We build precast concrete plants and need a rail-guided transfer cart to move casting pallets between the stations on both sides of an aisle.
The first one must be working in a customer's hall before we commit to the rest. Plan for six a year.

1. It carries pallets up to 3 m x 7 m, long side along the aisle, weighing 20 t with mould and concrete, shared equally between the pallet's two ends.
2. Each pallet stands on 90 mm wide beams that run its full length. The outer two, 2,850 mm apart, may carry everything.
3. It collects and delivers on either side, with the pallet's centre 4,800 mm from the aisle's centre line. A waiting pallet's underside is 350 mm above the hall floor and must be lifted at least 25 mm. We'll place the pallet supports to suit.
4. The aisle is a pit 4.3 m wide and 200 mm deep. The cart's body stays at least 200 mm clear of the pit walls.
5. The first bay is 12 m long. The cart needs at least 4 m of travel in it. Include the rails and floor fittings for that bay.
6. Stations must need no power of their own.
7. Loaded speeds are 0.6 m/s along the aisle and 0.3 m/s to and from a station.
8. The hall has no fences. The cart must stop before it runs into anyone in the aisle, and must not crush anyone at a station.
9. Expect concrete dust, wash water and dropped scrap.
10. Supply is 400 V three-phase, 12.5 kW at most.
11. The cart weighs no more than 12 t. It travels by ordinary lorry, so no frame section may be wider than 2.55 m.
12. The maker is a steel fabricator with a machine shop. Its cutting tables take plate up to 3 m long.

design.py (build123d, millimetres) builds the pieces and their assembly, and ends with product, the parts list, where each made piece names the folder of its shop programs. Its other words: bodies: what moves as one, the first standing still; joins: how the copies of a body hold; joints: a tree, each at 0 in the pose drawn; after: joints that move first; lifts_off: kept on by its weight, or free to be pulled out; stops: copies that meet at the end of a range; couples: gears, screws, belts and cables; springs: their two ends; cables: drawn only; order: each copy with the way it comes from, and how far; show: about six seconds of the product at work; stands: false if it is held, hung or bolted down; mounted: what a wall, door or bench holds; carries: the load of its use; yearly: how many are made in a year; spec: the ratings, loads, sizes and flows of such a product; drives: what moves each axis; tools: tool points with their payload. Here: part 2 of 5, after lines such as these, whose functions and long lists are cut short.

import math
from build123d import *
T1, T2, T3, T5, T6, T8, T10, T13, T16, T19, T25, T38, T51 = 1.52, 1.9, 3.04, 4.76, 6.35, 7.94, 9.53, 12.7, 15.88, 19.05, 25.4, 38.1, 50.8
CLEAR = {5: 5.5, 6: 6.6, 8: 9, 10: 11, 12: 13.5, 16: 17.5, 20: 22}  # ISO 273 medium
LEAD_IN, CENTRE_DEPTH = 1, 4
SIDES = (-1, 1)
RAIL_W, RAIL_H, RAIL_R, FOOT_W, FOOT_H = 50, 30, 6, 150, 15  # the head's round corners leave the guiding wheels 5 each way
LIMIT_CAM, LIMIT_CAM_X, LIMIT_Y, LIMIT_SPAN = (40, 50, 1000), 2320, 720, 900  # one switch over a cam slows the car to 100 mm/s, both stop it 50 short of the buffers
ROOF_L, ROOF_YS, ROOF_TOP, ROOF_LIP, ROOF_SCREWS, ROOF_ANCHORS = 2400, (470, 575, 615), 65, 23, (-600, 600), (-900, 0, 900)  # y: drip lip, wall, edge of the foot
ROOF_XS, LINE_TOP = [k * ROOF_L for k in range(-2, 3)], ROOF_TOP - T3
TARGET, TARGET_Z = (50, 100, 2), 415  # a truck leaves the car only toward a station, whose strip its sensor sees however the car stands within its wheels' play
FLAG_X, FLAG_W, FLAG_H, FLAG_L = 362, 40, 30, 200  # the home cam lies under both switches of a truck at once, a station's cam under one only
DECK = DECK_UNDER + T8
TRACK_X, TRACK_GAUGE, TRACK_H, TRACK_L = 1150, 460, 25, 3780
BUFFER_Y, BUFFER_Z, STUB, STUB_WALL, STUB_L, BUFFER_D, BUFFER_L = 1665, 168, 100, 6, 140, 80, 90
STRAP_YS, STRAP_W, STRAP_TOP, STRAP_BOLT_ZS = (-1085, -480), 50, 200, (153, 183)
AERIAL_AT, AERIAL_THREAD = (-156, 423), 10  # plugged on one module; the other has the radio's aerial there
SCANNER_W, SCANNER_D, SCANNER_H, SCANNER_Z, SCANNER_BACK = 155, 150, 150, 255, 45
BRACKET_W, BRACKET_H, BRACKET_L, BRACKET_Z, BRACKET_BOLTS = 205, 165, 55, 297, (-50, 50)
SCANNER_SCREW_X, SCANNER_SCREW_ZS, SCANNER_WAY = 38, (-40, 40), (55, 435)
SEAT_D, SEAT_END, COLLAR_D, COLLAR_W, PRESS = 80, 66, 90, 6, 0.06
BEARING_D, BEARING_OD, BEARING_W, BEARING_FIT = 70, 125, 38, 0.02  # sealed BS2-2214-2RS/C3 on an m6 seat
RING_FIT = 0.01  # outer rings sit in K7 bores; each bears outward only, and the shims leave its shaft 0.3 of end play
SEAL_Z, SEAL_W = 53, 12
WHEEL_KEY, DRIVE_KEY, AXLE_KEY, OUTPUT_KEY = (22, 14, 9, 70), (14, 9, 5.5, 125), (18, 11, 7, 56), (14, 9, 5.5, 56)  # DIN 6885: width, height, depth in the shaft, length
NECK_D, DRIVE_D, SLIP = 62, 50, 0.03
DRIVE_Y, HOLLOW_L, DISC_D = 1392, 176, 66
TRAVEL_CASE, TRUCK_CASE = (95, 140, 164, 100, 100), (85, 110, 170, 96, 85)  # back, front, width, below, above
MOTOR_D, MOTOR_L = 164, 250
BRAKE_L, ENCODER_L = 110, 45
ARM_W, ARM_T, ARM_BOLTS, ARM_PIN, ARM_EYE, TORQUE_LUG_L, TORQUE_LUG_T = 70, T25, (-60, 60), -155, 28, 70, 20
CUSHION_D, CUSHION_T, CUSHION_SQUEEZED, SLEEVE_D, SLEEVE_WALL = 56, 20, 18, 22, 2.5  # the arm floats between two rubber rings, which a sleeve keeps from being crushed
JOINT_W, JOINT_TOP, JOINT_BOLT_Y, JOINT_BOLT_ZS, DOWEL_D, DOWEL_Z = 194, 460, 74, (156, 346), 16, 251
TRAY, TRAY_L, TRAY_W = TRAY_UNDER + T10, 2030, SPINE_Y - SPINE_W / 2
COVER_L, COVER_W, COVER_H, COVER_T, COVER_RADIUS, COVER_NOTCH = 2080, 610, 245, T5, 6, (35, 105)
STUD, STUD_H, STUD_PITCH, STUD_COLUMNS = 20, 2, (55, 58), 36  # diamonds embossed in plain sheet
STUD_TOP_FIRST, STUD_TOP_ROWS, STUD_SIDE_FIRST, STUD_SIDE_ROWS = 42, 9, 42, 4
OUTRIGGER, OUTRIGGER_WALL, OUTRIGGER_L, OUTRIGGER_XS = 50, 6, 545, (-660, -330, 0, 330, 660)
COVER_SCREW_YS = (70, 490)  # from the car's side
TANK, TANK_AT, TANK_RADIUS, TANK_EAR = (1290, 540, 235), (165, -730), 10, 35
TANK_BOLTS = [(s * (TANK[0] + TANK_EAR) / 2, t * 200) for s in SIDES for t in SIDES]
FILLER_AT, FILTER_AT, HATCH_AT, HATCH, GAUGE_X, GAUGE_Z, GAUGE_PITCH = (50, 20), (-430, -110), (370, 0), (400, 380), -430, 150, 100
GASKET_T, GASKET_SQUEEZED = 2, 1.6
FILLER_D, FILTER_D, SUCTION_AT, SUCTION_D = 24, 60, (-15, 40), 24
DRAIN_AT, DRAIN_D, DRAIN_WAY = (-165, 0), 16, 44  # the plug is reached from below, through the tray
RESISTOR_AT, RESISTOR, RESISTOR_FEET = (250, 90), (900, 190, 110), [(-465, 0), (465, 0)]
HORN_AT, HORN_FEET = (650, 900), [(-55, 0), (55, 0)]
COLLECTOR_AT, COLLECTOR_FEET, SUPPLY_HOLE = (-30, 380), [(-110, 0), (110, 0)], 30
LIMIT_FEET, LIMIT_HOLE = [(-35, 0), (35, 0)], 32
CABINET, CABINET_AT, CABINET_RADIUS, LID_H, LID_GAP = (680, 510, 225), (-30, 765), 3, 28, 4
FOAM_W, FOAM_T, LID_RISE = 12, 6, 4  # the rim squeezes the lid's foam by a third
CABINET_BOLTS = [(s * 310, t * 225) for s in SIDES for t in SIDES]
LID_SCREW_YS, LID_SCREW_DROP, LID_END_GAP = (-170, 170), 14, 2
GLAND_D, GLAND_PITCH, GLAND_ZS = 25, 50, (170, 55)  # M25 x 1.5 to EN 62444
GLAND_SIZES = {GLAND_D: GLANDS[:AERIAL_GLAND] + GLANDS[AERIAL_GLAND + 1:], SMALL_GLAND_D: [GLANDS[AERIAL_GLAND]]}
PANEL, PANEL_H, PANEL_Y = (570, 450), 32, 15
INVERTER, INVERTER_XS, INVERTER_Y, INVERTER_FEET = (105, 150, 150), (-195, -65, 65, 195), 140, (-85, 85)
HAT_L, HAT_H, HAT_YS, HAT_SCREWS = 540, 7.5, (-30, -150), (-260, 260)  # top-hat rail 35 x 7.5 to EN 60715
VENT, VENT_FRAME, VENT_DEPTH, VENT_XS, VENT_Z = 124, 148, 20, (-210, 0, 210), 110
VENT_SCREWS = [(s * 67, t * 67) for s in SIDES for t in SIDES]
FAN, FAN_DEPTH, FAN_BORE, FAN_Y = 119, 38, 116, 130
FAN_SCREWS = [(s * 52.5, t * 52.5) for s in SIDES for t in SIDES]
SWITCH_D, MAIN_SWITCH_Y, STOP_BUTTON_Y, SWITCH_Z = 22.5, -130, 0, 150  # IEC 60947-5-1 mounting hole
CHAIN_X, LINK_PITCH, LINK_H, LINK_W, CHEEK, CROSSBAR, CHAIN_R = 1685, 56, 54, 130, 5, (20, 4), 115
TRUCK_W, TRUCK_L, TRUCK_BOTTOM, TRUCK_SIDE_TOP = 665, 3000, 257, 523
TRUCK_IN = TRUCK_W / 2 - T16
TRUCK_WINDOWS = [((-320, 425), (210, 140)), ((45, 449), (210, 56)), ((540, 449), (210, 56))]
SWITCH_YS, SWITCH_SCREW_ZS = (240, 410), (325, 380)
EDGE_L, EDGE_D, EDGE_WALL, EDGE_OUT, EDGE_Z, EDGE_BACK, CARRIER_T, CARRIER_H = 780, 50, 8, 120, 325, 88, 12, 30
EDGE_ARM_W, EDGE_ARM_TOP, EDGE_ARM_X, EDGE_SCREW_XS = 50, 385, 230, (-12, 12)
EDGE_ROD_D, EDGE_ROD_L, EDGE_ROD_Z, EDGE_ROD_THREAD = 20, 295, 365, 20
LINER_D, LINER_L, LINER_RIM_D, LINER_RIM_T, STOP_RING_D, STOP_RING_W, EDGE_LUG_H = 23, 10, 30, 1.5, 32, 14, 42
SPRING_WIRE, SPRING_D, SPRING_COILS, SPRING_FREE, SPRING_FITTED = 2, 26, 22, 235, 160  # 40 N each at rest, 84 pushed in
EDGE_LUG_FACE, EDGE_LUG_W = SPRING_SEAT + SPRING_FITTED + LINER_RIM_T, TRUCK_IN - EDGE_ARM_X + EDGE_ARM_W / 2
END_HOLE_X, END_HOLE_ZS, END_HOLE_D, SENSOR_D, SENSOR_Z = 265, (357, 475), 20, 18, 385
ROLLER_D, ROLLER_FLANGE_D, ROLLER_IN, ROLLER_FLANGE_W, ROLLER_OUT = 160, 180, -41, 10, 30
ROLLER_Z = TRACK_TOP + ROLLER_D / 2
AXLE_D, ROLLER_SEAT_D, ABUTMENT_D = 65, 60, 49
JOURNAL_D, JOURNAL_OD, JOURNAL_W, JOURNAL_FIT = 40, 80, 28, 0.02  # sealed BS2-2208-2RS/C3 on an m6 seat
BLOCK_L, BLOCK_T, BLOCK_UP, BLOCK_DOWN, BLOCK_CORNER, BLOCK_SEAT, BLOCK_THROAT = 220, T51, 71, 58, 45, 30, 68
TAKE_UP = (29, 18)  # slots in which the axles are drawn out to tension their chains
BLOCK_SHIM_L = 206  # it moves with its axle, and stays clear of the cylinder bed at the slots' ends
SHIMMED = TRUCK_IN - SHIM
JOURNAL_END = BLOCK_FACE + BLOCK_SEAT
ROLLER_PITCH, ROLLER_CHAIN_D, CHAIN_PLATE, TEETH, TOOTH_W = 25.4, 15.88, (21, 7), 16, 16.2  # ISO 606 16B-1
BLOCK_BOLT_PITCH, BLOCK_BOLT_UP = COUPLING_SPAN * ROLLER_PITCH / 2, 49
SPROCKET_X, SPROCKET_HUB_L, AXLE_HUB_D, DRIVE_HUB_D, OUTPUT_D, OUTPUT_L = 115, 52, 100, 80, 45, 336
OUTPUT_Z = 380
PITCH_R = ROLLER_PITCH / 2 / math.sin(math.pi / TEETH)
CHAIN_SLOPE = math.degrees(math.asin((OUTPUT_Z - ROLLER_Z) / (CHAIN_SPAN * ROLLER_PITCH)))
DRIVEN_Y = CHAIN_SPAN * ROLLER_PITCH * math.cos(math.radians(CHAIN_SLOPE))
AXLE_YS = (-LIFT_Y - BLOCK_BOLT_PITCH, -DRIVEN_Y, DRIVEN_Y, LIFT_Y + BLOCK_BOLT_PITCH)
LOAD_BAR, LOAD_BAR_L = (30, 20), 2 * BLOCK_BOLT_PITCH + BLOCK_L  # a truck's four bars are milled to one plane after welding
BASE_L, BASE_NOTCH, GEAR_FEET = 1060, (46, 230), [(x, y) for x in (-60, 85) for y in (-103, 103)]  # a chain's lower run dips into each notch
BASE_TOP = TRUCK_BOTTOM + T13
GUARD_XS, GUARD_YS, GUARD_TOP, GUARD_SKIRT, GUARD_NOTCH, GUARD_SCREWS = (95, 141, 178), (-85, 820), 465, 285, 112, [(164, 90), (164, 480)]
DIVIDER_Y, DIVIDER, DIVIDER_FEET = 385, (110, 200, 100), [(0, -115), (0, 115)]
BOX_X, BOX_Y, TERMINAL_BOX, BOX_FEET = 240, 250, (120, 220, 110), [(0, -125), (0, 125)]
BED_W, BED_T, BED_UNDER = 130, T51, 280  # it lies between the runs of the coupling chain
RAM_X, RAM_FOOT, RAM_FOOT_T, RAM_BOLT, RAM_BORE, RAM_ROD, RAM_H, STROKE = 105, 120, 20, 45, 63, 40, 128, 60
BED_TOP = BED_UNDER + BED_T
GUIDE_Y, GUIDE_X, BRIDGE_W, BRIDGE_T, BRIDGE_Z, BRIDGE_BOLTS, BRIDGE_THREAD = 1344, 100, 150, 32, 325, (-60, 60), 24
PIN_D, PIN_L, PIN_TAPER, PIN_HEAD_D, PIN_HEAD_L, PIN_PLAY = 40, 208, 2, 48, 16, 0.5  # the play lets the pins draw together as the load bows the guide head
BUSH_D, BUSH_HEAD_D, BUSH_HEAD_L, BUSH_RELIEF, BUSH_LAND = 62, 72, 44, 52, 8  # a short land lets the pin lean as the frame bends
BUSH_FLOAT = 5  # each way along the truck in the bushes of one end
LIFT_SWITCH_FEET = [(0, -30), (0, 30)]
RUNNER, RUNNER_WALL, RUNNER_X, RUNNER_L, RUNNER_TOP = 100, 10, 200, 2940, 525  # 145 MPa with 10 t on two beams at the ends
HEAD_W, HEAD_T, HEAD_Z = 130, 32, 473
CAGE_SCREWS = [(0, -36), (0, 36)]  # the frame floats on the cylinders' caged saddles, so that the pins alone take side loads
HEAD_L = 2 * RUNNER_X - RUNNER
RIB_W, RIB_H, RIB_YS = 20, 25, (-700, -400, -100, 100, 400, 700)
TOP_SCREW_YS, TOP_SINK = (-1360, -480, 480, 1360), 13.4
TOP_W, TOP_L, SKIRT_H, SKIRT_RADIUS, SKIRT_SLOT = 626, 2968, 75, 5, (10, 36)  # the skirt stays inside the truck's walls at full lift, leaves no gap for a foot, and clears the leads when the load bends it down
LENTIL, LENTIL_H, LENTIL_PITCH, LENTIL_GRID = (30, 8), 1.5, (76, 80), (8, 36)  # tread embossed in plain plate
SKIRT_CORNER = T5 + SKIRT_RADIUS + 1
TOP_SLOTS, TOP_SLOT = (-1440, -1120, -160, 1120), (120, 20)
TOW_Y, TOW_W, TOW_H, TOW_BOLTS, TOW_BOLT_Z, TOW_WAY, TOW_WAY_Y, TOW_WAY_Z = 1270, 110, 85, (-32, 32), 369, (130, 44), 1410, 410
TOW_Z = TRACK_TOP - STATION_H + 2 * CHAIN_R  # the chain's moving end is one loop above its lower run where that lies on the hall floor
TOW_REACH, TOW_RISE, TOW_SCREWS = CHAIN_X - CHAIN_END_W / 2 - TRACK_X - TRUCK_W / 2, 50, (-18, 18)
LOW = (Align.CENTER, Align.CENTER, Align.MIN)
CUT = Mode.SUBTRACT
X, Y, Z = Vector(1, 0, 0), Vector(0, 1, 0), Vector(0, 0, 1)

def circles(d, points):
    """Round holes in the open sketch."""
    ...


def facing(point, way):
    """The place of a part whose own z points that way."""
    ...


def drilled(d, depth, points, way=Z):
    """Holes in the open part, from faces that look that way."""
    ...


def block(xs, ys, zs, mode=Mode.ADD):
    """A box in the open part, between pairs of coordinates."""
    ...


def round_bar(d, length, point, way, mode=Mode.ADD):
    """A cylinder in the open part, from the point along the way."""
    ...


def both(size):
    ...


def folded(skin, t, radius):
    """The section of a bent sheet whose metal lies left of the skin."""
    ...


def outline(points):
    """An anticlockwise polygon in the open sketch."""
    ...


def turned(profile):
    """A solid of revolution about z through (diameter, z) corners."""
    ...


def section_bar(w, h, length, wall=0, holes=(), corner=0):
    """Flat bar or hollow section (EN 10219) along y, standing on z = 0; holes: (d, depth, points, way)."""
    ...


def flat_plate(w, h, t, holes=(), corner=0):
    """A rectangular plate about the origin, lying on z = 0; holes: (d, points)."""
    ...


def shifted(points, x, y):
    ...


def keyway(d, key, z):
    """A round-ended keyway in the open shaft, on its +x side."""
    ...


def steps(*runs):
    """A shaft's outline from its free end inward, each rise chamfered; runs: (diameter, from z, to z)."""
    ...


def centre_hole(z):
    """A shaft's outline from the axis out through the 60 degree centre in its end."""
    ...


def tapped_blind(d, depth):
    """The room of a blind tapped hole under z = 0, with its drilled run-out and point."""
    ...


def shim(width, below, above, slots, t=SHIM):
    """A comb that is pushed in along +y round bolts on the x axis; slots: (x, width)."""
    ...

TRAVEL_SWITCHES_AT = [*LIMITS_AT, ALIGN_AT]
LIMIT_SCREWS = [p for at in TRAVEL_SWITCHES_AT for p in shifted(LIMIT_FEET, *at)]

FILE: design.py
def make_cabinet_tray():
    tapped = shifted(CABINET_BOLTS, *CABINET_AT) + shifted(RESISTOR_FEET, *RESISTOR_AT) + shifted(HORN_FEET, *HORN_AT) + LIMIT_SCREWS
    holes = ((8, tapped), (CLEAR[8], shifted(COLLECTOR_FEET, *COLLECTOR_AT)), (SUPPLY_HOLE, [COLLECTOR_AT]), (LIMIT_HOLE, TRAVEL_SWITCHES_AT))
    return flat_plate(TRAY_L, TRAY_W, T10, [(d, shifted(points, 0, -TRAY_W / 2)) for d, points in holes])


def stud(top, height):
    """An emboss with walls at 45 degrees, standing on z = 0."""
    with BuildPart() as bump:
        with BuildSketch():
            Rectangle(top[0] + 2 * height, top[1] + 2 * height)
        extrude(amount=height, taper=45)
    return bump.part


def embossed(sheet, t, bump, fields):
    """The sheet with the bump pushed out of it, hollow behind; fields: the places on each of its flat faces."""
    faces, (foot, *dome) = list(sheet.faces()), bump.faces().sort_by(Axis.Z)
    for field in fields:
        for places in (field, [at * Pos(0, 0, -t) for at in field]):
            skin = min(faces, key=lambda face: face.distance_to(places[0].position))
            faces.remove(skin)
            faces.append(Face(skin.outer_wire(), [*skin.inner_wires(), *(at * foot.outer_wire() for at in places)]))
            faces += [at * face for at in places for face in dome]
    return Part([Solid(Shell(faces))])


STUD_XS = [(k - (STUD_COLUMNS - 1) / 2) * STUD_PITCH[0] for k in range(STUD_COLUMNS)]


def plain_cover():
    """The outer corner lies on the x axis; the top runs to -y and the skirt down."""
    section = folded([(0, -COVER_H), (0, 0), (-COVER_W, 0)], COVER_T, COVER_RADIUS)
    with BuildPart() as cover:
        with BuildSketch(Plane.YZ):
            add(section)
        extrude(amount=COVER_L / 2, both=True)
        with Locations(*[(s * COVER_L / 2, -COVER_W, 0) for s in SIDES]):
            Box(2 * COVER_NOTCH[0], 2 * COVER_NOTCH[1], 4 * COVER_T, mode=CUT)
        drilled(CLEAR[6], COVER_T, [(x, -y, 0) for x in OUTRIGGER_XS for y in COVER_SCREW_YS])
    return cover.part


def make_tread_cover():
    top = [facing((x, -STUD_TOP_FIRST - k * STUD_PITCH[1], 0), Z) * Rot(0, 0, 45) for x in STUD_XS for k in range(STUD_TOP_ROWS)]
    skirt = [facing((x, 0, -STUD_SIDE_FIRST - k * STUD_PITCH[1]), Y) * Rot(0, 0, 45) for x in STUD_XS for k in range(STUD_SIDE_ROWS)]
    return embossed(plain_cover(), COVER_T, stud((STUD, STUD), STUD_H), [top, skirt])


def make_tank_floor():
    return flat_plate(TANK[0] + 2 * TANK_EAR, TANK[1] + 16, T8, [(CLEAR[8], TANK_BOLTS), (DRAIN_D, [DRAIN_AT])], 8)


HATCH_BOLTS = [(s * (HATCH[0] / 2 - 20), t * (HATCH[1] / 2 - 20)) for s in (-1, 0, 1) for t in (-1, 0, 1) if s or t]
FILTER_BOLTS = [(-48, 0), (48, 0)]


def make_tank_shell():
    length, width, height = TANK
    section = folded([(width / 2, T8), (width / 2, height), (-width / 2, height), (-width / 2, T8)], T8, TANK_RADIUS)
    with BuildPart() as shell:
        with BuildSketch(Plane.YZ):
            add(section)
        extrude(amount=length / 2, both=True)
        with BuildSketch(Plane.XY.offset(height)):
            with Locations(HATCH_AT):
                RectangleRounded(HATCH[0] - 100, HATCH[1] - 100, 30)
        extrude(amount=-T8, mode=CUT)
        drilled(FILLER_D, T8, [(*FILLER_AT, height)])
        drilled(FILTER_D, T8, [(*FILTER_AT, height)])
        drilled(8, T8, [(*p, height) for p in shifted(HATCH_BOLTS, *HATCH_AT) + shifted(FILTER_BOLTS, *FILTER_AT)])
        drilled(10, T8, [(GAUGE_X, -width / 2, GAUGE_Z + z) for z in both(GAUGE_PITCH)], -Y)
        drilled(SUCTION_D, T8, [(SUCTION_AT[0], width / 2, SUCTION_AT[1])], Y)
    return shell.part


def end_wall(width, height, radius, t, holes=()):
    """The end of a folded box: it stands on y = 0 in its sketch, with round corners at the far edge."""
    with BuildPart() as wall:
        with BuildSketch() as face:
            Rectangle(width, height, align=(Align.CENTER, Align.MIN))
            fillet(face.vertices().group_by(Axis.Y)[-1], radius)
            for hole in holes:
                circles(*hole)
        extrude(amount=t / 2, both=True)
    return wall.part


def make_tank_end():
    return end_wall(TANK[1] - 2 * T8, TANK[2] - 2 * T8, TANK_RADIUS, T5)


def make_tank_hatch():
    return flat_plate(*HATCH, T6, [(CLEAR[8], HATCH_BOLTS)], 10)


def make_hatch_gasket():
    with BuildPart() as gasket:
        with BuildSketch():
            RectangleRounded(*HATCH, 10)
            RectangleRounded(HATCH[0] - 100, HATCH[1] - 100, 30, mode=CUT)
            circles(CLEAR[8], HATCH_BOLTS)
        extrude(amount=GASKET_T)
    return gasket.part


def make_cabinet_tub():
    length, width, height = CABINET
    section = folded([(-width / 2, height), (-width / 2, 0), (width / 2, 0), (width / 2, height)], T2, CABINET_RADIUS)
    with BuildPart() as tub:
        with BuildSketch(Plane.YZ):
            add(section)
        extrude(amount=length / 2, both=True)
        drilled(CLEAR[8], T2, [(*p, T2) for p in CABINET_BOLTS])
        for d, glands in GLAND_SIZES.items():
            drilled(d + 1, T2, [(x, -width / 2, z) for x, z in glands], -Y)
        with Locations(*[(x, width / 2, VENT_Z) for x in VENT_XS]):
            Box(VENT, 4 * T2, VENT, mode=CUT)
        drilled(CLEAR[5], T2, [(x + u, width / 2, VENT_Z + v) for x in VENT_XS for u, v in VENT_SCREWS], Y)
    return tub.part


def cabinet_end(holes):
    return end_wall(CABINET[1] - 2 * T2, CABINET[2] - T2, CABINET_RADIUS, T5, [(5, [(y, LID_SCREW_DROP) for y in LID_SCREW_YS]), *holes])


def make_cabinet_end():
    return cabinet_end([])


def make_switch_end():
    switches, fan = [(-y, CABINET[2] - SWITCH_Z) for y in (MAIN_SWITCH_Y, STOP_BUTTON_Y)], (-FAN_Y, CABINET[2] - VENT_Z)
    return cabinet_end([(SWITCH_D, switches), (FAN_BORE, [fan]), (CLEAR[5], shifted(FAN_SCREWS + VENT_SCREWS, *fan))])


def make_gland_plate():
    return flat_plate(12 * GLAND_PITCH, GLAND_ZS[0] - GLAND_ZS[1] + GLAND_PITCH, T5, [(d, shifted(glands, 0, -sum(GLAND_ZS) / 2)) for d, glands in GLAND_SIZES.items()], 5)


def make_mounting_panel():
    section = folded([(PANEL[0] / 2, 0), (PANEL[0] / 2, PANEL_H), (-PANEL[0] / 2, PANEL_H), (-PANEL[0] / 2, 0)], T5, 5)
    screws = [(x, INVERTER_Y + y) for x in INVERTER_XS for y in INVERTER_FEET] + [(x, y) for x in HAT_SCREWS for y in HAT_YS]
    with BuildPart() as panel:
        with BuildSketch(Plane.XZ):
            add(section)
        extrude(amount=PANEL[1] / 2, both=True)
        drilled(5, T5, [(x, y - PANEL_Y, PANEL_H) for x, y in screws])
    return panel.part


def make_cabinet_lid():
    """A pan whose underside lies on z = 0; held by shoulder screws in the cabinet's ends, it presses its foam on the rim."""
    half_l, half_w, bend = CABINET[0] / 2 + LID_END_GAP + T2, CABINET[1] / 2 + LID_GAP + T2, T2 + T2
    ends, flanks = (folded([(half, -LID_H), (half, T2), (-half, T2), (-half, -LID_H)], T2, T2) for half in (half_l, half_w))
    with BuildPart() as lid:
        with BuildSketch(Plane.XZ):
            add(ends)
        extrude(amount=half_w - bend - 1, both=True)
        with BuildSketch(Plane.YZ):
            add(flanks)
        extrude(amount=half_l - bend - 1, both=True)
        drilled(CLEAR[6], 2 * half_l, [(half_l, y, -LID_SCREW_DROP - LID_RISE) for y in LID_SCREW_YS], X)
    return lid.part


# ---- Truck

def make_truck_side():
    with BuildPart() as side:
        with BuildSketch(Plane.YZ):
            with Locations((0, (TRUCK_BOTTOM + TRUCK_SIDE_TOP) / 2)):
                Rectangle(TRUCK_L, TRUCK_SIDE_TOP - TRUCK_BOTTOM)
            for centre, size in (*TRUCK_WINDOWS, ((TOW_WAY_Y, TOW_WAY_Z), TOW_WAY)):
                with Locations(centre):
                    RectangleRounded(*size, 20, mode=CUT)
            with Locations(*[(y + u, ROLLER_Z + BLOCK_BOLT_UP) for y in AXLE_YS for u in both(BLOCK_BOLT_PITCH)]):
                SlotOverall(*TAKE_UP, mode=CUT)
            circles(CLEAR[12], [(s * GUIDE_Y + u, BRIDGE_Z) for s in SIDES for u in BRIDGE_BOLTS])
            circles(10, [(TOW_Y + u, TOW_BOLT_Z) for u in TOW_BOLTS])
            circles(5, [(y, z) for y in SWITCH_YS for z in SWITCH_SCREW_ZS])
        extrude(amount=T16 / 2, both=True)
    return side.part


def make_truck_end():
    with BuildPart() as end:
        with BuildSketch(Plane.XZ):
            with Locations((0, (TRUCK_BOTTOM + TRUCK_SIDE_TOP) / 2)):
                Rectangle(2 * TRUCK_IN, TRUCK_SIDE_TOP - TRUCK_BOTTOM)
            circles(END_HOLE_D, [(s * END_HOLE_X, z) for s in SIDES for z in END_HOLE_ZS])
            circles(LINER_D, [(s * EDGE_ARM_X, EDGE_ROD_Z) for s in SIDES])
            circles(SENSOR_D, [(0, SENSOR_Z)])
        extrude(amount=-T13)
    return end.part


EDGE_SCREWS = [(x, EDGE_ROD_Z - EDGE_Z) for x in EDGE_SCREW_XS]


def edge_arm_blank():
    """About its rod's axis, with y down; the edge's carrier rail lies on z = 0."""
    with BuildPart() as arm:
        with BuildSketch():
            with Locations((0, EDGE_ROD_Z - EDGE_ARM_TOP)):
                RectangleRounded(EDGE_ARM_W, EDGE_ARM_TOP - EDGE_Z + CARRIER_H / 2, 3, align=(Align.CENTER, Align.MIN))
            circles(CLEAR[8], [(0, 0)])
        extrude(amount=T6)
    return arm.part


def make_edge_arm():
    blank = edge_arm_blank()
    with BuildPart() as arm:
        add(blank)
        with Locations(*[(*p, T6) for p in EDGE_SCREWS]):
            CounterSinkHole(CLEAR[6] / 2, TOP_SINK / 2, counter_sink_angle=90)
    return arm.part


EDGE_ROD_TAIL = steps((EDGE_ROD_D, EDGE_ROD_L, 0))


def make_edge_rod():
    blank, thread = turned([(0, EDGE_ROD_L), *EDGE_ROD_TAIL, (0, 0)]), tapped_blind(8, EDGE_ROD_THREAD)
    with BuildPart() as rod:
        add(blank)
        with Locations(facing((0, 0, 0), -Z)):
            add(thread, mode=CUT)
    return rod.part


def make_edge_lug():
    """It stands off the truck's side, which lies toward +x, and guides the tail of a rod."""
    with BuildPart() as lug:
        with BuildSketch():
            with Locations(((EDGE_LUG_W - EDGE_ARM_W) / 2, 0)):
                Rectangle(EDGE_LUG_W, EDGE_LUG_H)
            circles(LINER_D, [(0, 0)])
        extrude(amount=T13)
    return lug.part


def make_edge_spring():
    bore = SPRING_D - 2 * SPRING_WIRE
    return turned([(bore, 0), (SPRING_D, 0), (SPRING_D, SPRING_FITTED), (bore, SPRING_FITTED)])


def make_load_bar():
    return section_bar(*LOAD_BAR, LOAD_BAR_L)


RAM_BOLTS = [(s * RAM_BOLT, t * RAM_BOLT) for s in SIDES for t in SIDES]


def make_cylinder_bed():
    return flat_plate(2 * TRUCK_IN, BED_W, BED_T, [(10, [p for s in SIDES for p in shifted(RAM_BOLTS, s * RAM_X, 0)])])


def make_drive_base():
    small = shifted(DIVIDER_FEET, 0, DIVIDER_Y) + shifted(BOX_FEET, BOX_X, BOX_Y)
    guards = [(s * x, s * y) for s in SIDES for x, y in GUARD_SCREWS]
    with BuildPart() as base:
        with BuildSketch():
            Rectangle(2 * TRUCK_IN, BASE_L)
            with Locations(*[(s * SPROCKET_X, s * BASE_L / 2) for s in SIDES]):
                RectangleRounded(BASE_NOTCH[0], 2 * BASE_NOTCH[1], 15, mode=CUT)
            circles(10, [(y, -x) for x, y in GEAR_FEET])
            circles(8, small)
            circles(6, guards)
        extrude(amount=T13)
    return base.part


def make_chain_guard():
    """It stands between a roller chain and the windows of the truck's side, and lifts off over both hubs."""
    lip, wall, foot = GUARD_XS
    section = folded([(lip, GUARD_TOP), (wall, GUARD_TOP), (wall, BASE_TOP), (foot, BASE_TOP)], T2, 2)
    with BuildPart() as guard:
        with BuildSketch(Plane.XZ.offset(-GUARD_YS[0])):
            add(section)
        extrude(amount=GUARD_YS[0] - GUARD_YS[1])
        with BuildSketch(Plane.YZ.offset(lip)):
            for y, z, end in zip((0, DRIVEN_Y), (OUTPUT_Z, ROLLER_Z), GUARD_YS):
                with Locations((y, z / 2)):
                    SlotCenterToCenter(z, GUARD_NOTCH, rotation=90)
                with Locations((end, 0)):
                    Rectangle(2 * abs(end - y), 2 * GUARD_SKIRT)
        extrude(amount=foot, mode=CUT)
        drilled(CLEAR[6], T2, [(*p, BASE_TOP + T2) for p in GUARD_SCREWS])
    return guard.part


def make_bridge_shim():
    return shim(BRIDGE_W, BRIDGE_T / 2, BRIDGE_T / 2, [(x, CLEAR[12]) for x in BRIDGE_BOLTS])


def make_guide_bridge():
    thread = tapped_blind(12, BRIDGE_THREAD)
    with BuildPart() as bridge:
        Box(2 * SHIMMED, BRIDGE_W, BRIDGE_T)
        drilled(BUSH_D, BRIDGE_T, [(s * GUIDE_X, 0, BRIDGE_T / 2) for s in SIDES])
        chamfer(bridge.edges().filter_by(GeomType.CIRCLE).group_by(Axis.Z)[-1], LEAD_IN)
        drilled(6, BRIDGE_T, [(*p, BRIDGE_T / 2) for p in LIFT_SWITCH_FEET])
        with Locations(*[facing((s * SHIMMED, y, 0), X * s) for s in SIDES for y in BRIDGE_BOLTS]):
            add(thread, mode=CUT)
    return bridge.part


BUSH_OUTSIDE = [*steps((BUSH_D + PRESS, -BRIDGE_T, 0)), (BUSH_HEAD_D, 0), (BUSH_HEAD_D, BUSH_HEAD_L)]
BUSH_BORE = [(PIN_D + 2 * LEAD_IN, BUSH_HEAD_L), (PIN_D, BUSH_HEAD_L - LEAD_IN), (PIN_D, BUSH_HEAD_L - BUSH_LAND), (BUSH_RELIEF, BUSH_HEAD_L - BUSH_LAND), (BUSH_RELIEF, -BRIDGE_T)]


def make_guide_bush():
    return turned(BUSH_OUTSIDE + BUSH_BORE)


def make_slotted_bush():
    """Its land is drawn out along y."""
    blank = make_guide_bush()
    with BuildPart() as bush:
        add(blank)
        with BuildSketch(Plane.XY.offset(BUSH_HEAD_L)):
            SlotCenterToCenter(2 * BUSH_FLOAT, PIN_D, rotation=90)
        extrude(amount=-BUSH_LAND, mode=CUT)
    return bush.part


PIN_TOP = HEAD_T + PIN_HEAD_L
PIN_SHANK = [*steps((PIN_D - PIN_PLAY, -PIN_L, -PIN_TAPER)), (PIN_D + PRESS, 0), (PIN_D + PRESS, HEAD_T)]
PIN_HEAD = steps((PIN_HEAD_D, PIN_TOP, HEAD_T))


def make_guide_pin():
    """Pressed through the guide head from above; z = 0 is the guide head's underside."""
    return turned([*centre_hole(-PIN_L), *PIN_SHANK, *PIN_HEAD[::-1], (0, PIN_TOP)])


ROLLER_ROOT = ROLLER_IN + ROLLER_FLANGE_W
ROLLER_TREAD = [*steps((ROLLER_D, ROLLER_OUT, ROLLER_ROOT + 5)), (ROLLER_D + 3, ROLLER_ROOT + 2), (ROLLER_FLANGE_D, ROLLER_ROOT)]  # the cone at the flange's root steers it onto rails that are 4 out of line
ROLLER_BACK = steps((ROLLER_FLANGE_D, ROLLER_IN, ROLLER_ROOT))
ROLLER_BORE = [(ROLLER_SEAT_D + 2 * LEAD_IN, ROLLER_IN), (ROLLER_SEAT_D, ROLLER_IN + LEAD_IN), (ROLLER_SEAT_D, ROLLER_OUT)]


def make_truck_wheel():
    return turned(ROLLER_TREAD + ROLLER_BACK[1::-1] + ROLLER_BORE)


AXLE_SHOULDER, SEAT_TIP = TRACK_GAUGE / 2 + ROLLER_IN, TRACK_GAUGE / 2 + ROLLER_OUT
AXLE_END = [*steps((JOURNAL_D + JOURNAL_FIT, JOURNAL_END, JOURNAL_END - JOURNAL_W), (ABUTMENT_D, JOURNAL_END - JOURNAL_W, SEAT_TIP), (ROLLER_SEAT_D + PRESS, SEAT_TIP, AXLE_SHOULDER)),
            (AXLE_D - 1, AXLE_SHOULDER), (AXLE_D, AXLE_SHOULDER - 0.5)]
HUB_MIDDLE = (SPROCKET_HUB_L - TOOTH_W / 2) / 2
AXLE_KEY_ZS = (HUB_MIDDLE, SPROCKET_X + HUB_MIDDLE)


def make_truck_axle():
    blank = turned([(0, JOURNAL_END), *AXLE_END, *[(d, -z) for d, z in AXLE_END[::-1]], (0, -JOURNAL_END)])
    with BuildPart() as axle:
        add(blank)
        for z in AXLE_KEY_ZS:
            keyway(AXLE_D, AXLE_KEY, z)
    return axle.part


BLOCK_OUTLINE = [(-BLOCK_L / 2, BLOCK_UP), (-BLOCK_L / 2, 20), (-BLOCK_CORNER, -BLOCK_DOWN), (BLOCK_CORNER, -BLOCK_DOWN), (BLOCK_L / 2, 20), (BLOCK_L / 2, BLOCK_UP)]


def make_bearing_block():
    """The face toward the wheel is z = 0; its top edge bears on the load bar."""
    with BuildPart() as body:
        with BuildSketch():
            outline(BLOCK_OUTLINE)
            circles(BLOCK_THROAT, [(0, 0)])
            circles(16, [(x, BLOCK_BOLT_UP) for x in both(BLOCK_BOLT_PITCH)])
        extrude(amount=-BLOCK_T)
        drilled(JOURNAL_OD - RING_FIT, BLOCK_SEAT, [(0, 0, 0)])
        chamfer(body.edges().filter_by(GeomType.CIRCLE).group_by(Axis.Z)[-1].sort_by(SortBy.RADIUS)[-1], LEAD_IN)
    return body.part


def make_block_shim():
    return shim(BLOCK_SHIM_L, 78, 18, [(x, CLEAR[16]) for x in both(BLOCK_BOLT_PITCH)])


def make_runner():
    return section_bar(RUNNER, RUNNER, RUNNER_L, RUNNER_WALL, [(6, RUNNER_WALL, [(0, y, RUNNER) for y in TOP_SCREW_YS], Z)])


def make_top_rib():
    return section_bar(RIB_W, RIB_H, HEAD_L)


def make_lift_head():
    screws = [(y, s * RAM_X + x, HEAD_T) for s in SIDES for x, y in CAGE_SCREWS]
    return section_bar(HEAD_W, HEAD_T, HEAD_L, holes=[(CLEAR[8], HEAD_T, screws, Z)])


def make_guide_head():
    with BuildPart() as head:
        Box(HEAD_W, HEAD_L, HEAD_T, align=LOW)
        drilled(PIN_D, HEAD_T, [(0, s * GUIDE_X, HEAD_T) for s in SIDES])
        chamfer(head.edges().filter_by(GeomType.CIRCLE).group_by(Axis.Z)[-1], LEAD_IN)
    return head.part


LENTILS = [((i - (LENTIL_GRID[0] - 1) / 2) * LENTIL_PITCH[0], (j - (LENTIL_GRID[1] - 1) / 2) * LENTIL_PITCH[1], 45 if (i + j) % 2 else -45) for i in range(LENTIL_GRID[0]) for j in range(LENTIL_GRID[1])]
TOP_SCREWS = [(s * RUNNER_X, y) for s in SIDES for y in TOP_SCREW_YS]


def plain_top():
    """Its underside lies on z = 0 and its long sides are bent down; the end skirts are welded on, as the blank must stay under 3000."""
    half = TOP_W / 2
    section = folded([(half, T5 - SKIRT_H), (half, T5), (-half, T5), (-half, T5 - SKIRT_H)], T5, SKIRT_RADIUS)
    with BuildPart() as top:
        with BuildSketch(Plane.XZ):
            add(section)
        extrude(amount=TOP_L / 2, both=True)
        with BuildSketch():
            with Locations(*[(0, y) for y in TOP_SLOTS]):
                SlotOverall(*TOP_SLOT)
        extrude(amount=T5, mode=CUT)
        with Locations(*[(*p, T5) for p in TOP_SCREWS]):
            CounterSinkHole(CLEAR[6] / 2, TOP_SINK / 2, counter_sink_angle=90)
    return top.part


def make_lifting_top():
    return embossed(plain_top(), T5, stud(LENTIL, LENTIL_H), [[Pos(x, y, T5) * Rot(0, 0, turn) for x, y, turn in LENTILS]])


def make_end_skirt():
    """Its top edge lies on z = 0, under the lifting top's +y end; it is slotted for a safety edge's lead."""
    with BuildPart() as skirt:
        with BuildSketch(Plane.XZ):
            with Locations((0, (T5 - SKIRT_H) / 2)):
                Rectangle(TOP_W - 2 * SKIRT_CORNER, SKIRT_H - T5)
            with Locations((END_HOLE_X, T5 - SKIRT_H)):
                SlotOverall(2 * SKIRT_SLOT[1], SKIRT_SLOT[0], rotation=90, mode=CUT)
        extrude(amount=T5)
    return skirt.part


def make_tow_bracket():
    """It stands out along +x from the truck's side and carries the moving end of the energy chain."""
    section = folded([(TOW_REACH - T6, TOW_RISE), (TOW_REACH - T6, 0), (0, 0), (0, -TOW_H)], T6, 8)
    with BuildPart() as bracket:
        with BuildSketch(Plane.XZ):
            add(section)
        extrude(amount=TOW_W / 2, both=True)
        drilled(CLEAR[10], T6, [(T6, y, TOW_BOLT_Z - TOW_Z) for y in TOW_BOLTS], X)
        drilled(CLEAR[8], T6, [(TOW_REACH, y, LINK_H / 2) for y in TOW_SCREWS], X)
    return bracket.part


# ---- Standard parts

HEX_HEADS = {6: (10, 4), 8: (13, 5.3), 10: (16, 6.4), 12: (18, 7.5), 16: (24, 10), 20: (30, 12.5)}  # ISO 4017: across flats, height
CAP_HEADS = {5: (8.5, 4), 6: (10, 5), 8: (13, 6), 10: (16, 8)}  # ISO 4762: diameter, key
BUTTON_HEADS = {5: (9.5, 2.75, 3), 6: (10.5, 3.3, 4), 8: (14, 4.4, 5), 10: (17.5, 5.5, 6)}  # ISO 7380: diameter, height, key
WASHERS, WASHER_T = {16: 30, 20: 37}, 3  # ISO 7089: outside


def shank(d, length):
    return [(0, -length), (d - 1.2, -length), (d, 0.6 - length)]


def socket_screw(profile, key, depth):
    blank = turned(profile)
    with BuildPart() as screw:
        add(blank)
        with BuildSketch(Plane.XY.offset(profile[-1][1])):
            RegularPolygon(key / 2, 6, major_radius=False)
        extrude(amount=-depth, mode=CUT)
    return screw.part


def make_hex_bolt(d, length):
    flats, high = HEX_HEADS[d]
    blank = turned([*shank(d, length), (d, 0), (1.2 * flats, 0), (1.2 * flats, high - 0.07 * flats), (0.95 * flats, high), (0, high)])
    with BuildPart() as bolt:
        with BuildSketch(Plane.XY.offset(-length)):
            RegularPolygon(flats / 2, 6, major_radius=False)
        extrude(amount=length + high)
        add(blank, mode=Mode.INTERSECT)
    return bolt.part


def make_cap_screw(d, length):
    head, key = CAP_HEADS[d]
    return socket_screw([*shank(d, length), (d, 0), (head, 0), (head, 0.9 * d), (0.9 * head, d), (0, d)], key, 0.55 * d)


def make_button_screw(d, length):
    head, high, key = BUTTON_HEADS[d]
    return socket_screw([*shank(d, length), (d, 0), (head, 0), (head, 0.15 * high), (0.9 * head, 0.4 * high), (1.25 * key, high), (0, high)], key, 0.6 * high)


def make_countersunk_screw():
    return socket_screw([*shank(6, 16), (6, -3.72), (13.44, 0), (0, 0)], 4, 2.6)


def make_set_screw(d, length):
    return socket_screw([*shank(d, length), (d, 0), (0, 0)], d / 2, 0.55 * d)


LID_SHOULDER = 4


def make_shoulder_screw():
    """Its shoulder seats on z = 0."""
    return socket_screw([*shank(5, 9.5), (5, 0), (6, 0), (6, LID_SHOULDER), (10, LID_SHOULDER), (10, LID_SHOULDER + 4.5), (0, LID_SHOULDER + 4.5)], 3, 2.5)


def make_liner():
    """A flanged plain bush, its rim on z = 0."""
    bore = EDGE_ROD_D + 0.08
    return turned([(bore, -LINER_L), (LINER_D - 1, -LINER_L), (LINER_D + 0.04, 0.8 - LINER_L), (LINER_D + 0.04, 0), (LINER_RIM_D, 0), (LINER_RIM_D, LINER_RIM_T), (bore, LINER_RIM_T)])


def make_stop_ring():
    with BuildPart() as ring:
        Cylinder(STOP_RING_D / 2, STOP_RING_W, align=LOW)
        Cylinder(EDGE_ROD_D / 2 + 0.02, STOP_RING_W, align=LOW, mode=CUT)
        round_bar(6, STOP_RING_D, (0, 0, STOP_RING_W / 2), -Y, CUT)
    return ring.part


def make_cushion():
    bore = SLEEVE_D + 0.5
    return turned([(bore, -CUSHION_T / 2), (CUSHION_D, -CUSHION_T / 2), (CUSHION_D, CUSHION_T / 2), (bore, CUSHION_T / 2)])


def make_rail_clip():
    """Beside a rail's foot, on +y: the clamping plate, and the nut and the end of the anchor bolt that draw it down."""
    edge, top = FOOT_W / 2, FOOT_H + 12
    with BuildPart() as clip:
        with BuildSketch(Plane.YZ):
            outline([(edge + 1, 0), (edge + 60, 0), (edge + 60, top - 8), (edge + 50, top), (edge - 10, top), (edge - 18, FOOT_H + 4), (edge - 18, FOOT_H), (edge + 1, FOOT_H)])
        extrude(amount=35, both=True)
        with BuildSketch(Plane.XY.offset(top)):
            with Locations((0, edge + 25)):
                RegularPolygon(HEX_HEADS[16][0] / 2, 6, major_radius=False)
        extrude(amount=14)
        round_bar(16, 19, (0, edge + 25, top), Z)
    return clip.part


def make_washer(d):
    return turned([(d + 1, 0), (WASHERS[d], 0), (WASHERS[d], WASHER_T), (d + 1, WASHER_T)])


EARTH_LUG = 8


def make_earth_stud():
    return turned([(0, 0), (22, 0), (22, EARTH_LUG - 3), (15, EARTH_LUG - 3), (15, EARTH_LUG), (11, EARTH_LUG), (11, 14), (6, 14), (6, 16), (0, 16)])


def make_dowel():
    return turned([(0, 0), (12.8, 0), (DOWEL_D, 1.6), (DOWEL_D, 48.4), (12.8, 50), (0, 50)])


def make_key(key):
    """It lies along z, its underside on x = 0."""
    width, height, _, length = key
    with BuildPart() as bar:
        with BuildSketch(Plane.YZ):
            SlotOverall(length, width, rotation=90)
        extrude(amount=height)
    return bar.part


def bearing_rings(bore, outside, width):
    split = bore + 0.3 * (outside - bore)
    return (turned([(bore + 2, 0), (split, 0), (split, width), (bore + 2, width), (bore, width - 1), (bore, 1)]),
            turned([(split + 0.1, 0), (outside - 2, 0), (outside, 1), (outside, width - 1), (outside - 2, width), (split + 0.1, width)]))


def make_shaft_seal():
    bore = SEAT_D + PRESS
    return turned([(bore + 6, 0), (BEARING_OD, 0), (BEARING_OD, SEAL_W), (BEARING_OD - 6, SEAL_W), (BEARING_OD - 6, 3), (bore + 10, 3), (bore + 6, 9), (bore, 8), (bore, 6)])


# ---- Bought units: outsides only unless they stand in the open

ROTOR_SHAFT_D, RUNNING = 28, 0.1


def gear_wheel_d(case):
    return 2 * min(case[0], *case[3:]) - 30


def gear_case(case, hub):
    back, front, width, below, above = case
    with BuildPart() as body:
        with BuildSketch(Plane.XZ):
            with Locations(((front - back) / 2, (above - below) / 2)):
                RectangleRounded(back + front, below + above, 18)
        extrude(amount=width / 2, both=True)
        round_bar(hub + 36, width + 6, (0, -width / 2 - 3, 0), Y)
        round_bar(gear_wheel_d(case) + 6, width - 40, (0, 20 - width / 2, 0), Y, CUT)
        round_bar(hub + RUNNING, 2 * width, (0, -width, 0), Y, CUT)
        round_bar(ROTOR_SHAFT_D + RUNNING, front, (0, 0, 0), X, CUT)
    return body.part


def make_travel_gear_case():
    case = gear_case(TRAVEL_CASE, 75)
    with BuildPart() as body:
        add(case)
        for s in SIDES:
            drilled(12, 24, [(x, 0, s * TRAVEL_CASE[3]) for x in ARM_BOLTS], Z * s)
    return body.part

def make_truck_gear_case():
    case, sole = gear_case(TRUCK_CASE, 55), BASE_TOP - OUTPUT_Z
    with BuildPart() as body:
        add(case)
        block((-75, 100), both(236), (sole, sole + 15))
        drilled(CLEAR[10], 15, [(*p, sole + 15) for p in GEAR_FEET])
    return body.part


def make_hollow_shaft():
    with BuildPart() as shaft:
        Cylinder(75 / 2, HOLLOW_L)
        Cylinder(gear_wheel_d(TRAVEL_CASE) / 2, 36)
        Cylinder(DRIVE_D / 2, HOLLOW_L, mode=CUT)
        block((0, DRIVE_D / 2 + 3.8), both(DRIVE_KEY[0]), both(HOLLOW_L), CUT)
    return shaft.part


def make_output_shaft():
    """Along x, with a square-ended key at each end."""
    width, height, depth, length = OUTPUT_KEY
    with BuildPart() as shaft:
        for d, reach in ((OUTPUT_D, OUTPUT_L), (55, 2 * SPROCKET_X - TOOTH_W), (gear_wheel_d(TRUCK_CASE), 30)):
            Cylinder(d / 2, reach, rotation=(0, 90, 0))
        with Locations(*[chain_frame(s) * Pos(OUTPUT_D / 2 - depth + height / 2, 0, HUB_MIDDLE) for s in SIDES]):
            Box(height, width, length)
    return shaft.part


def motor_stator(case):
    """Finned frame with its winding and end shields; the terminal box is on +y."""
    start, d, length = case[1], MOTOR_D, MOTOR_L
    with BuildPart() as stator:
        with BuildSketch(Plane.YZ.offset(start + 15)):
            Circle(d / 2 - 14)
            with PolarLocations(d / 2 - 9, 24):
                Rectangle(17, 4)
        extrude(amount=length - 15)
        round_bar(d, 15, (start, 0, 0), X)
        block((start + 110, start + 220), (d / 2 - 30, d / 2 + 50), both(100))
        round_bar(d / 2 + 1, length - 80, (start + 40, 0, 0), X, CUT)
        round_bar(ROTOR_SHAFT_D + RUNNING, length, (start, 0, 0), X, CUT)
    return stator.part


def motor_rotor(case):
    """Pinion, shaft, cage and brake disc."""
    start, d, length, tip = case[1], MOTOR_D, MOTOR_L, gear_wheel_d(case) / 2 + 0.5
    with BuildPart() as rotor:
        round_bar(ROTOR_SHAFT_D, start + length + BRAKE_L + 20 - tip, (tip, 0, 0), X)
        round_bar(d / 2, length - 82, (start + 41, 0, 0), X)
        round_bar(d - 60, 9, (start + length + 0.5, 0, 0), X)
    return rotor.part


def motor_brake(case):
    """Spring-applied brake under the fan cowl."""
    start, d = case[1] + MOTOR_L, MOTOR_D
    with BuildPart() as brake:
        round_bar(d, BRAKE_L, (start, 0, 0), X)
        fillet(brake.edges().sort_by(Axis.X)[-1], 20)
        round_bar(d - 56, 10, (start, 0, 0), X, CUT)
        round_bar(d - 30, 35, (start + 60, 0, 0), X, CUT)
        round_bar(ROTOR_SHAFT_D + RUNNING, BRAKE_L, (start, 0, 0), X, CUT)
    return brake.part


def motor_encoder(case):
    start = case[1] + MOTOR_L + BRAKE_L
    with BuildPart() as encoder:
        round_bar(60, ENCODER_L, (start, 0, 0), X)
        round_bar(ROTOR_SHAFT_D + RUNNING, 21, (start, 0, 0), X, CUT)
    return encoder.part


def chain_frame(s):
    """At the gear unit's sprocket, x toward the driven axle at that end."""
    slope = math.radians(CHAIN_SLOPE)
    return Plane((s * SPROCKET_X, 0, 0), x_dir=(0, s * math.cos(slope), -math.sin(slope)), z_dir=(s, 0, 0)).location


SET_SCREW_Z = 32


def make_sprocket(bore, hub, key):
    r = ROLLER_CHAIN_D / 2
    with BuildPart() as sprocket:
        with BuildSketch():
            Circle(PITCH_R + 5)
            with PolarLocations(PITCH_R, TEETH):
                Circle(r + 0.1, mode=CUT)
                Polygon((-0.43 * r, -0.92 * r), (r, -1.6 * r), (r, 1.6 * r), (-0.43 * r, 0.92 * r), align=None, mode=CUT)
        extrude(amount=TOOTH_W / 2, both=True)
        Cylinder(hub / 2, SPROCKET_HUB_L, align=LOW)
        Cylinder(bore / 2 + 0.02, 4 * SPROCKET_HUB_L, mode=CUT)
        block((0, bore / 2 + key[1] - key[2] + 0.3), both(key[0]), both(4 * SPROCKET_HUB_L), CUT)
        round_bar(8, hub, (0, 0, SET_SCREW_Z), Y, CUT)
    return sprocket.part


def make_roller_chain(pitches, turn=0):
    """Round two sprockets on the x axis, whose teeth stand turned by so many degrees."""
    span, inside, (height, thick) = pitches * ROLLER_PITCH, TOOTH_W / 2 + 0.4, CHAIN_PLATE
    seats = [(PITCH_R * Y).rotate(Axis.Z, turn + 360 * k / TEETH) for k in range(TEETH // 2)]
    half = seats + [seats[0] + X * k * ROLLER_PITCH for k in range(1, pitches + 1)]
    rollers = half + [X * span - p for p in half]
    with BuildPart() as chain:
        with BuildSketch(Plane.XY.offset(inside), Plane.XY.offset(-inside - thick)):
            with Locations((span / 2, 0)):
                SlotCenterToCenter(span, 2 * PITCH_R + height)
                SlotCenterToCenter(span, 2 * PITCH_R - height, mode=CUT)
        extrude(amount=thick)
        with Locations(*rollers):
            Cylinder(ROLLER_CHAIN_D / 2, 2 * inside)
    return chain.part


RAM_FLOOR, PISTON_H, RAM_VALVE_X, RAM_VALVE_H = 18, 22, -52, 70
SADDLE_D, SADDLE_T, SADDLE_R, SADDLE_TOP, ROD_HEAD_T = 52, 3, 200, HEAD_Z - BED_TOP, 5.8
CAGE_D, CAGE_T, CAGE_LIP, CAGE_FLOAT = 88, 13.5, 4.5, 3


def make_cylinder_barrel():
    """Foot-mounted; both ports are on its load-holding valve, on -x."""
    with BuildPart() as barrel:
        Box(RAM_FOOT, RAM_FOOT, RAM_FOOT_T, align=LOW)
        Cylinder(RAM_BORE / 2 + 8.5, RAM_H, align=LOW)
        block((RAM_VALVE_X - 13, -36), both(52), (RAM_FOOT_T, RAM_VALVE_H))
        round_bar(RAM_BORE, PISTON_H + STROKE, (0, 0, RAM_FLOOR), Z, CUT)
        round_bar(RAM_ROD + RUNNING, RAM_H, (0, 0, RAM_FLOOR), Z, CUT)
        drilled(CLEAR[10], RAM_FOOT_T, [(*p, RAM_FOOT_T) for p in RAM_BOLTS])
    return barrel.part


def make_cylinder_rod():
    """It ends in a head with a spherical crown."""
    crown, piston = SADDLE_TOP - SADDLE_T, RAM_BORE - RUNNING
    neck, rim = crown - ROD_HEAD_T, crown - SADDLE_R + math.sqrt(SADDLE_R ** 2 - SADDLE_D ** 2 / 4)
    with BuildPart() as rod:
        with BuildSketch(Plane.XZ):
            with BuildLine():
                Polyline((0, crown), (0, RAM_FLOOR), (piston / 2, RAM_FLOOR), (piston / 2, RAM_FLOOR + PISTON_H), (RAM_ROD / 2, RAM_FLOOR + PISTON_H), (RAM_ROD / 2, neck), (SADDLE_D / 2, neck), (SADDLE_D / 2, rim))
                RadiusArc((SADDLE_D / 2, rim), (0, crown), -SADDLE_R)
            make_face()
        revolve(axis=Axis.Z)
    return rod.part


def make_cylinder_saddle():
    """It tilts on the rod's crown, and the lifting frame slides on its PTFE face."""
    with BuildPart() as saddle:
        round_bar(SADDLE_D, 2 * SADDLE_T, (0, 0, SADDLE_TOP), -Z)
        with Locations((0, 0, SADDLE_TOP - SADDLE_T - SADDLE_R)):
            Sphere(SADDLE_R, mode=CUT)
    return saddle.part


def make_saddle_cage():
    """Screwed under the lifting frame, it leaves the rod's head free sideways and catches it when the rod pulls."""
    with BuildPart() as cage:
        round_bar(CAGE_D, CAGE_T, (0, 0, SADDLE_TOP), -Z)
        drilled(SADDLE_D + 2 * CAGE_FLOAT, CAGE_T - CAGE_LIP, [(0, 0, SADDLE_TOP)])
        drilled(RAM_ROD + 2 * CAGE_FLOAT, CAGE_T, [(0, 0, SADDLE_TOP)])
        drilled(8, CAGE_T, [(*p, SADDLE_TOP) for p in CAGE_SCREWS])
    return cage.part


FOOT_T = 12


def footed(size, feet, hole=CLEAR[8], foot=FOOT_T):
    """A box-shaped unit on a foot plate that reaches past its screws."""
    reach = [max(size[k], *(2 * abs(p[k]) + 2.4 * hole for p in feet)) for k in (0, 1)]
    with BuildPart() as unit:
        with BuildSketch():
            RectangleRounded(*size[:2], 5)
        extrude(amount=size[2])
        Box(*reach, foot, align=LOW)
        drilled(hole, foot, [(*p, foot) for p in feet])
    return unit.part


def make_flow_divider():
    return footed(DIVIDER, DIVIDER_FEET)


def make_terminal_box():
    return footed(TERMINAL_BOX, BOX_FEET)


LIFT_SWITCH = (30, 40, 110)


def make_lift_switch():
    return footed(LIFT_SWITCH, LIFT_SWITCH_FEET, CLEAR[6])


SWITCH_BODY, SWITCH_TOP, SENSING_D, SENSING_GAP = 40, 405, 30, 7  # range 12: the deck, 37 away, is not seen


def make_limit_switch():
    """On the truck's side, standing out along +x, its sensing head down."""
    with BuildPart() as switch:
        block((0, SWITCH_BODY), both(SWITCH_BODY), (305, SWITCH_TOP))
        fillet(switch.edges().filter_by(Axis.Z).group_by(Axis.X)[-1], 5)
        round_bar(SENSING_D, 305 - DECK - FLAG_H - SENSING_GAP, (SWITCH_BODY - SENSING_D / 2 - 1, 0, 305), -Z)
        round_bar(20, 12, (SWITCH_BODY / 2, 0, SWITCH_TOP), Z)
        drilled(CLEAR[5], SWITCH_BODY, [(SWITCH_BODY, 0, z) for z in SWITCH_SCREW_ZS], X)
    return switch.part


def make_travel_switch():
    """It stands on the tray, and its head reaches down through it to the cams on the floor."""
    base = footed((SWITCH_BODY, SWITCH_BODY, 60), LIMIT_FEET)
    with BuildPart() as switch:
        add(base)
        round_bar(SENSING_D, TRAY - LIMIT_CAM[1] - SENSING_GAP, (0, 0, 0), -Z)
    return switch.part


def make_station_target():
    return flat_plate(*TARGET, corner=2)


def make_aerial():
    return turned([(6, -20), (AERIAL_THREAD, -20), (AERIAL_THREAD, 0), (70, 0), (70, 25), (56, 40), (0, 40), (0, 0), (6, 0)])


def make_station_sensor():
    return turned([(0, -45), (SENSOR_D, -45), (SENSOR_D, 0), (30, 0), (30, 22), (24, 28), (0, 28)])


CARRIER_THREADS = [(s * EDGE_ARM_X + x, -EDGE_BACK, EDGE_Z) for s in SIDES for x in EDGE_SCREW_XS]


def make_safety_edge():
    """Rubber profile on its carrier rail, at the truck's -y end."""
    with BuildPart() as edge:
        with BuildSketch(Plane.YZ):
            with Locations((-EDGE_OUT, EDGE_Z)):
                Circle(EDGE_D / 2)
                Circle(EDGE_D / 2 - EDGE_WALL, mode=CUT)
        extrude(amount=EDGE_L / 2, both=True)
        for s in SIDES:
            round_bar(EDGE_D - 10, 6, (s * EDGE_L / 2, -EDGE_OUT, EDGE_Z), X * -s)
        block(both(EDGE_L - 20), (-EDGE_BACK - CARRIER_T, -EDGE_BACK), (EDGE_Z - CARRIER_H / 2, EDGE_Z + CARRIER_H / 2))
        drilled(6, CARRIER_T, CARRIER_THREADS, Y)
    return edge.part


def make_buffer():
    return turned([(0, -20), (12, -20), (12, 0), (BUFFER_D, 0), (BUFFER_D, BUFFER_L - 20), (BUFFER_D - 14, BUFFER_L), (44, BUFFER_L), (36, BUFFER_L - 30), (0, BUFFER_L - 30)])


SCANNER_NOSE = -SCANNER_BACK - SCANNER_D + SCANNER_W / 2
SCANNER_TOP = SCANNER_Z + SCANNER_H


def make_scanner_housing():
    """Hung upside down: the head above, the window's cap below."""
    with BuildPart() as housing:
        with BuildSketch(Plane.XY.offset(SCANNER_Z + 70)) as head:
            with Locations((-SCANNER_BACK, 0)):
                Rectangle(SCANNER_D, SCANNER_W, align=(Align.MAX, Align.CENTER))
            fillet(head.vertices().group_by(Axis.X)[0], 45)
        extrude(amount=SCANNER_H - 70)
        chamfer(housing.edges().group_by(Axis.Z)[-1], 8)
        round_bar(SCANNER_W - 15, 16, (SCANNER_NOSE, 0, SCANNER_Z), Z)
        block((-SCANNER_BACK, SCANNER_NOSE), both(SCANNER_W - 15), (SCANNER_Z, SCANNER_Z + 16))
        block((-SCANNER_BACK, -SCANNER_BACK - 25), both(SCANNER_W), (SCANNER_Z, SCANNER_Z + 70))
    return housing.part


def make_scanner_window():
    with BuildPart() as window:
        with Locations((SCANNER_NOSE, 0, SCANNER_Z + 16)):
            Cone(66, 52, 54, align=LOW)
        block((0, -SCANNER_BACK - 25), both(SCANNER_W), (SCANNER_Z, SCANNER_TOP), CUT)
    return window.part


def make_scanner_mount():
    """The maker's mounting cradle and the system plug."""
    width = BRACKET_W - 2 * T5
    with BuildPart() as mount:
        block((-14, -SCANNER_BACK), both(width), (SCANNER_Z - 10, SCANNER_TOP - 20))
        block((-SCANNER_BACK, -SCANNER_BACK - 4), (SCANNER_W / 2, width / 2), (SCANNER_Z - 10, SCANNER_TOP - 20))
        block((-SCANNER_BACK, -SCANNER_BACK - 4), (-SCANNER_W / 2, -width / 2), (SCANNER_Z - 10, SCANNER_TOP - 20))
        block((-30, -SCANNER_BACK), both(130), (SCANNER_TOP - 20, SCANNER_TOP))
        block((-30, -95), both(130), (SCANNER_TOP, SCANNER_TOP + 42))
        for s in SIDES:
            drilled(8, 16, [(-SCANNER_SCREW_X, s * width / 2, BRACKET_Z + z) for z in SCANNER_SCREW_ZS], Y * s)
    return mount.part


RANGER_Y, RANGER_Z = -55, sum(STRAP_BOLT_ZS) / 2


def make_distance_sensor():
    with BuildPart() as sensor:
        block((-FOOT_T, 0), (RANGER_Y - 35, 15), both(70))
        block((-110, 0), (RANGER_Y - 35, RANGER_Y + 35), both(70))
        round_bar(45, 15, (-110, RANGER_Y, 0), -X)
        drilled(CLEAR[8], FOOT_T, [(0, 0, z - RANGER_Z) for z in STRAP_BOLT_ZS], X)
    return sensor.part


def make_reflector():
    with BuildPart() as reflector:
        block((0, 100), both(160), (0, 8))
        block((0, 8), both(160), (0, RANGER_Z + 80))
    return reflector.part


LINE_HANGERS = [(x + u, 0, LINE_TOP) for x in ROOF_XS for u in ROOF_SCREWS]
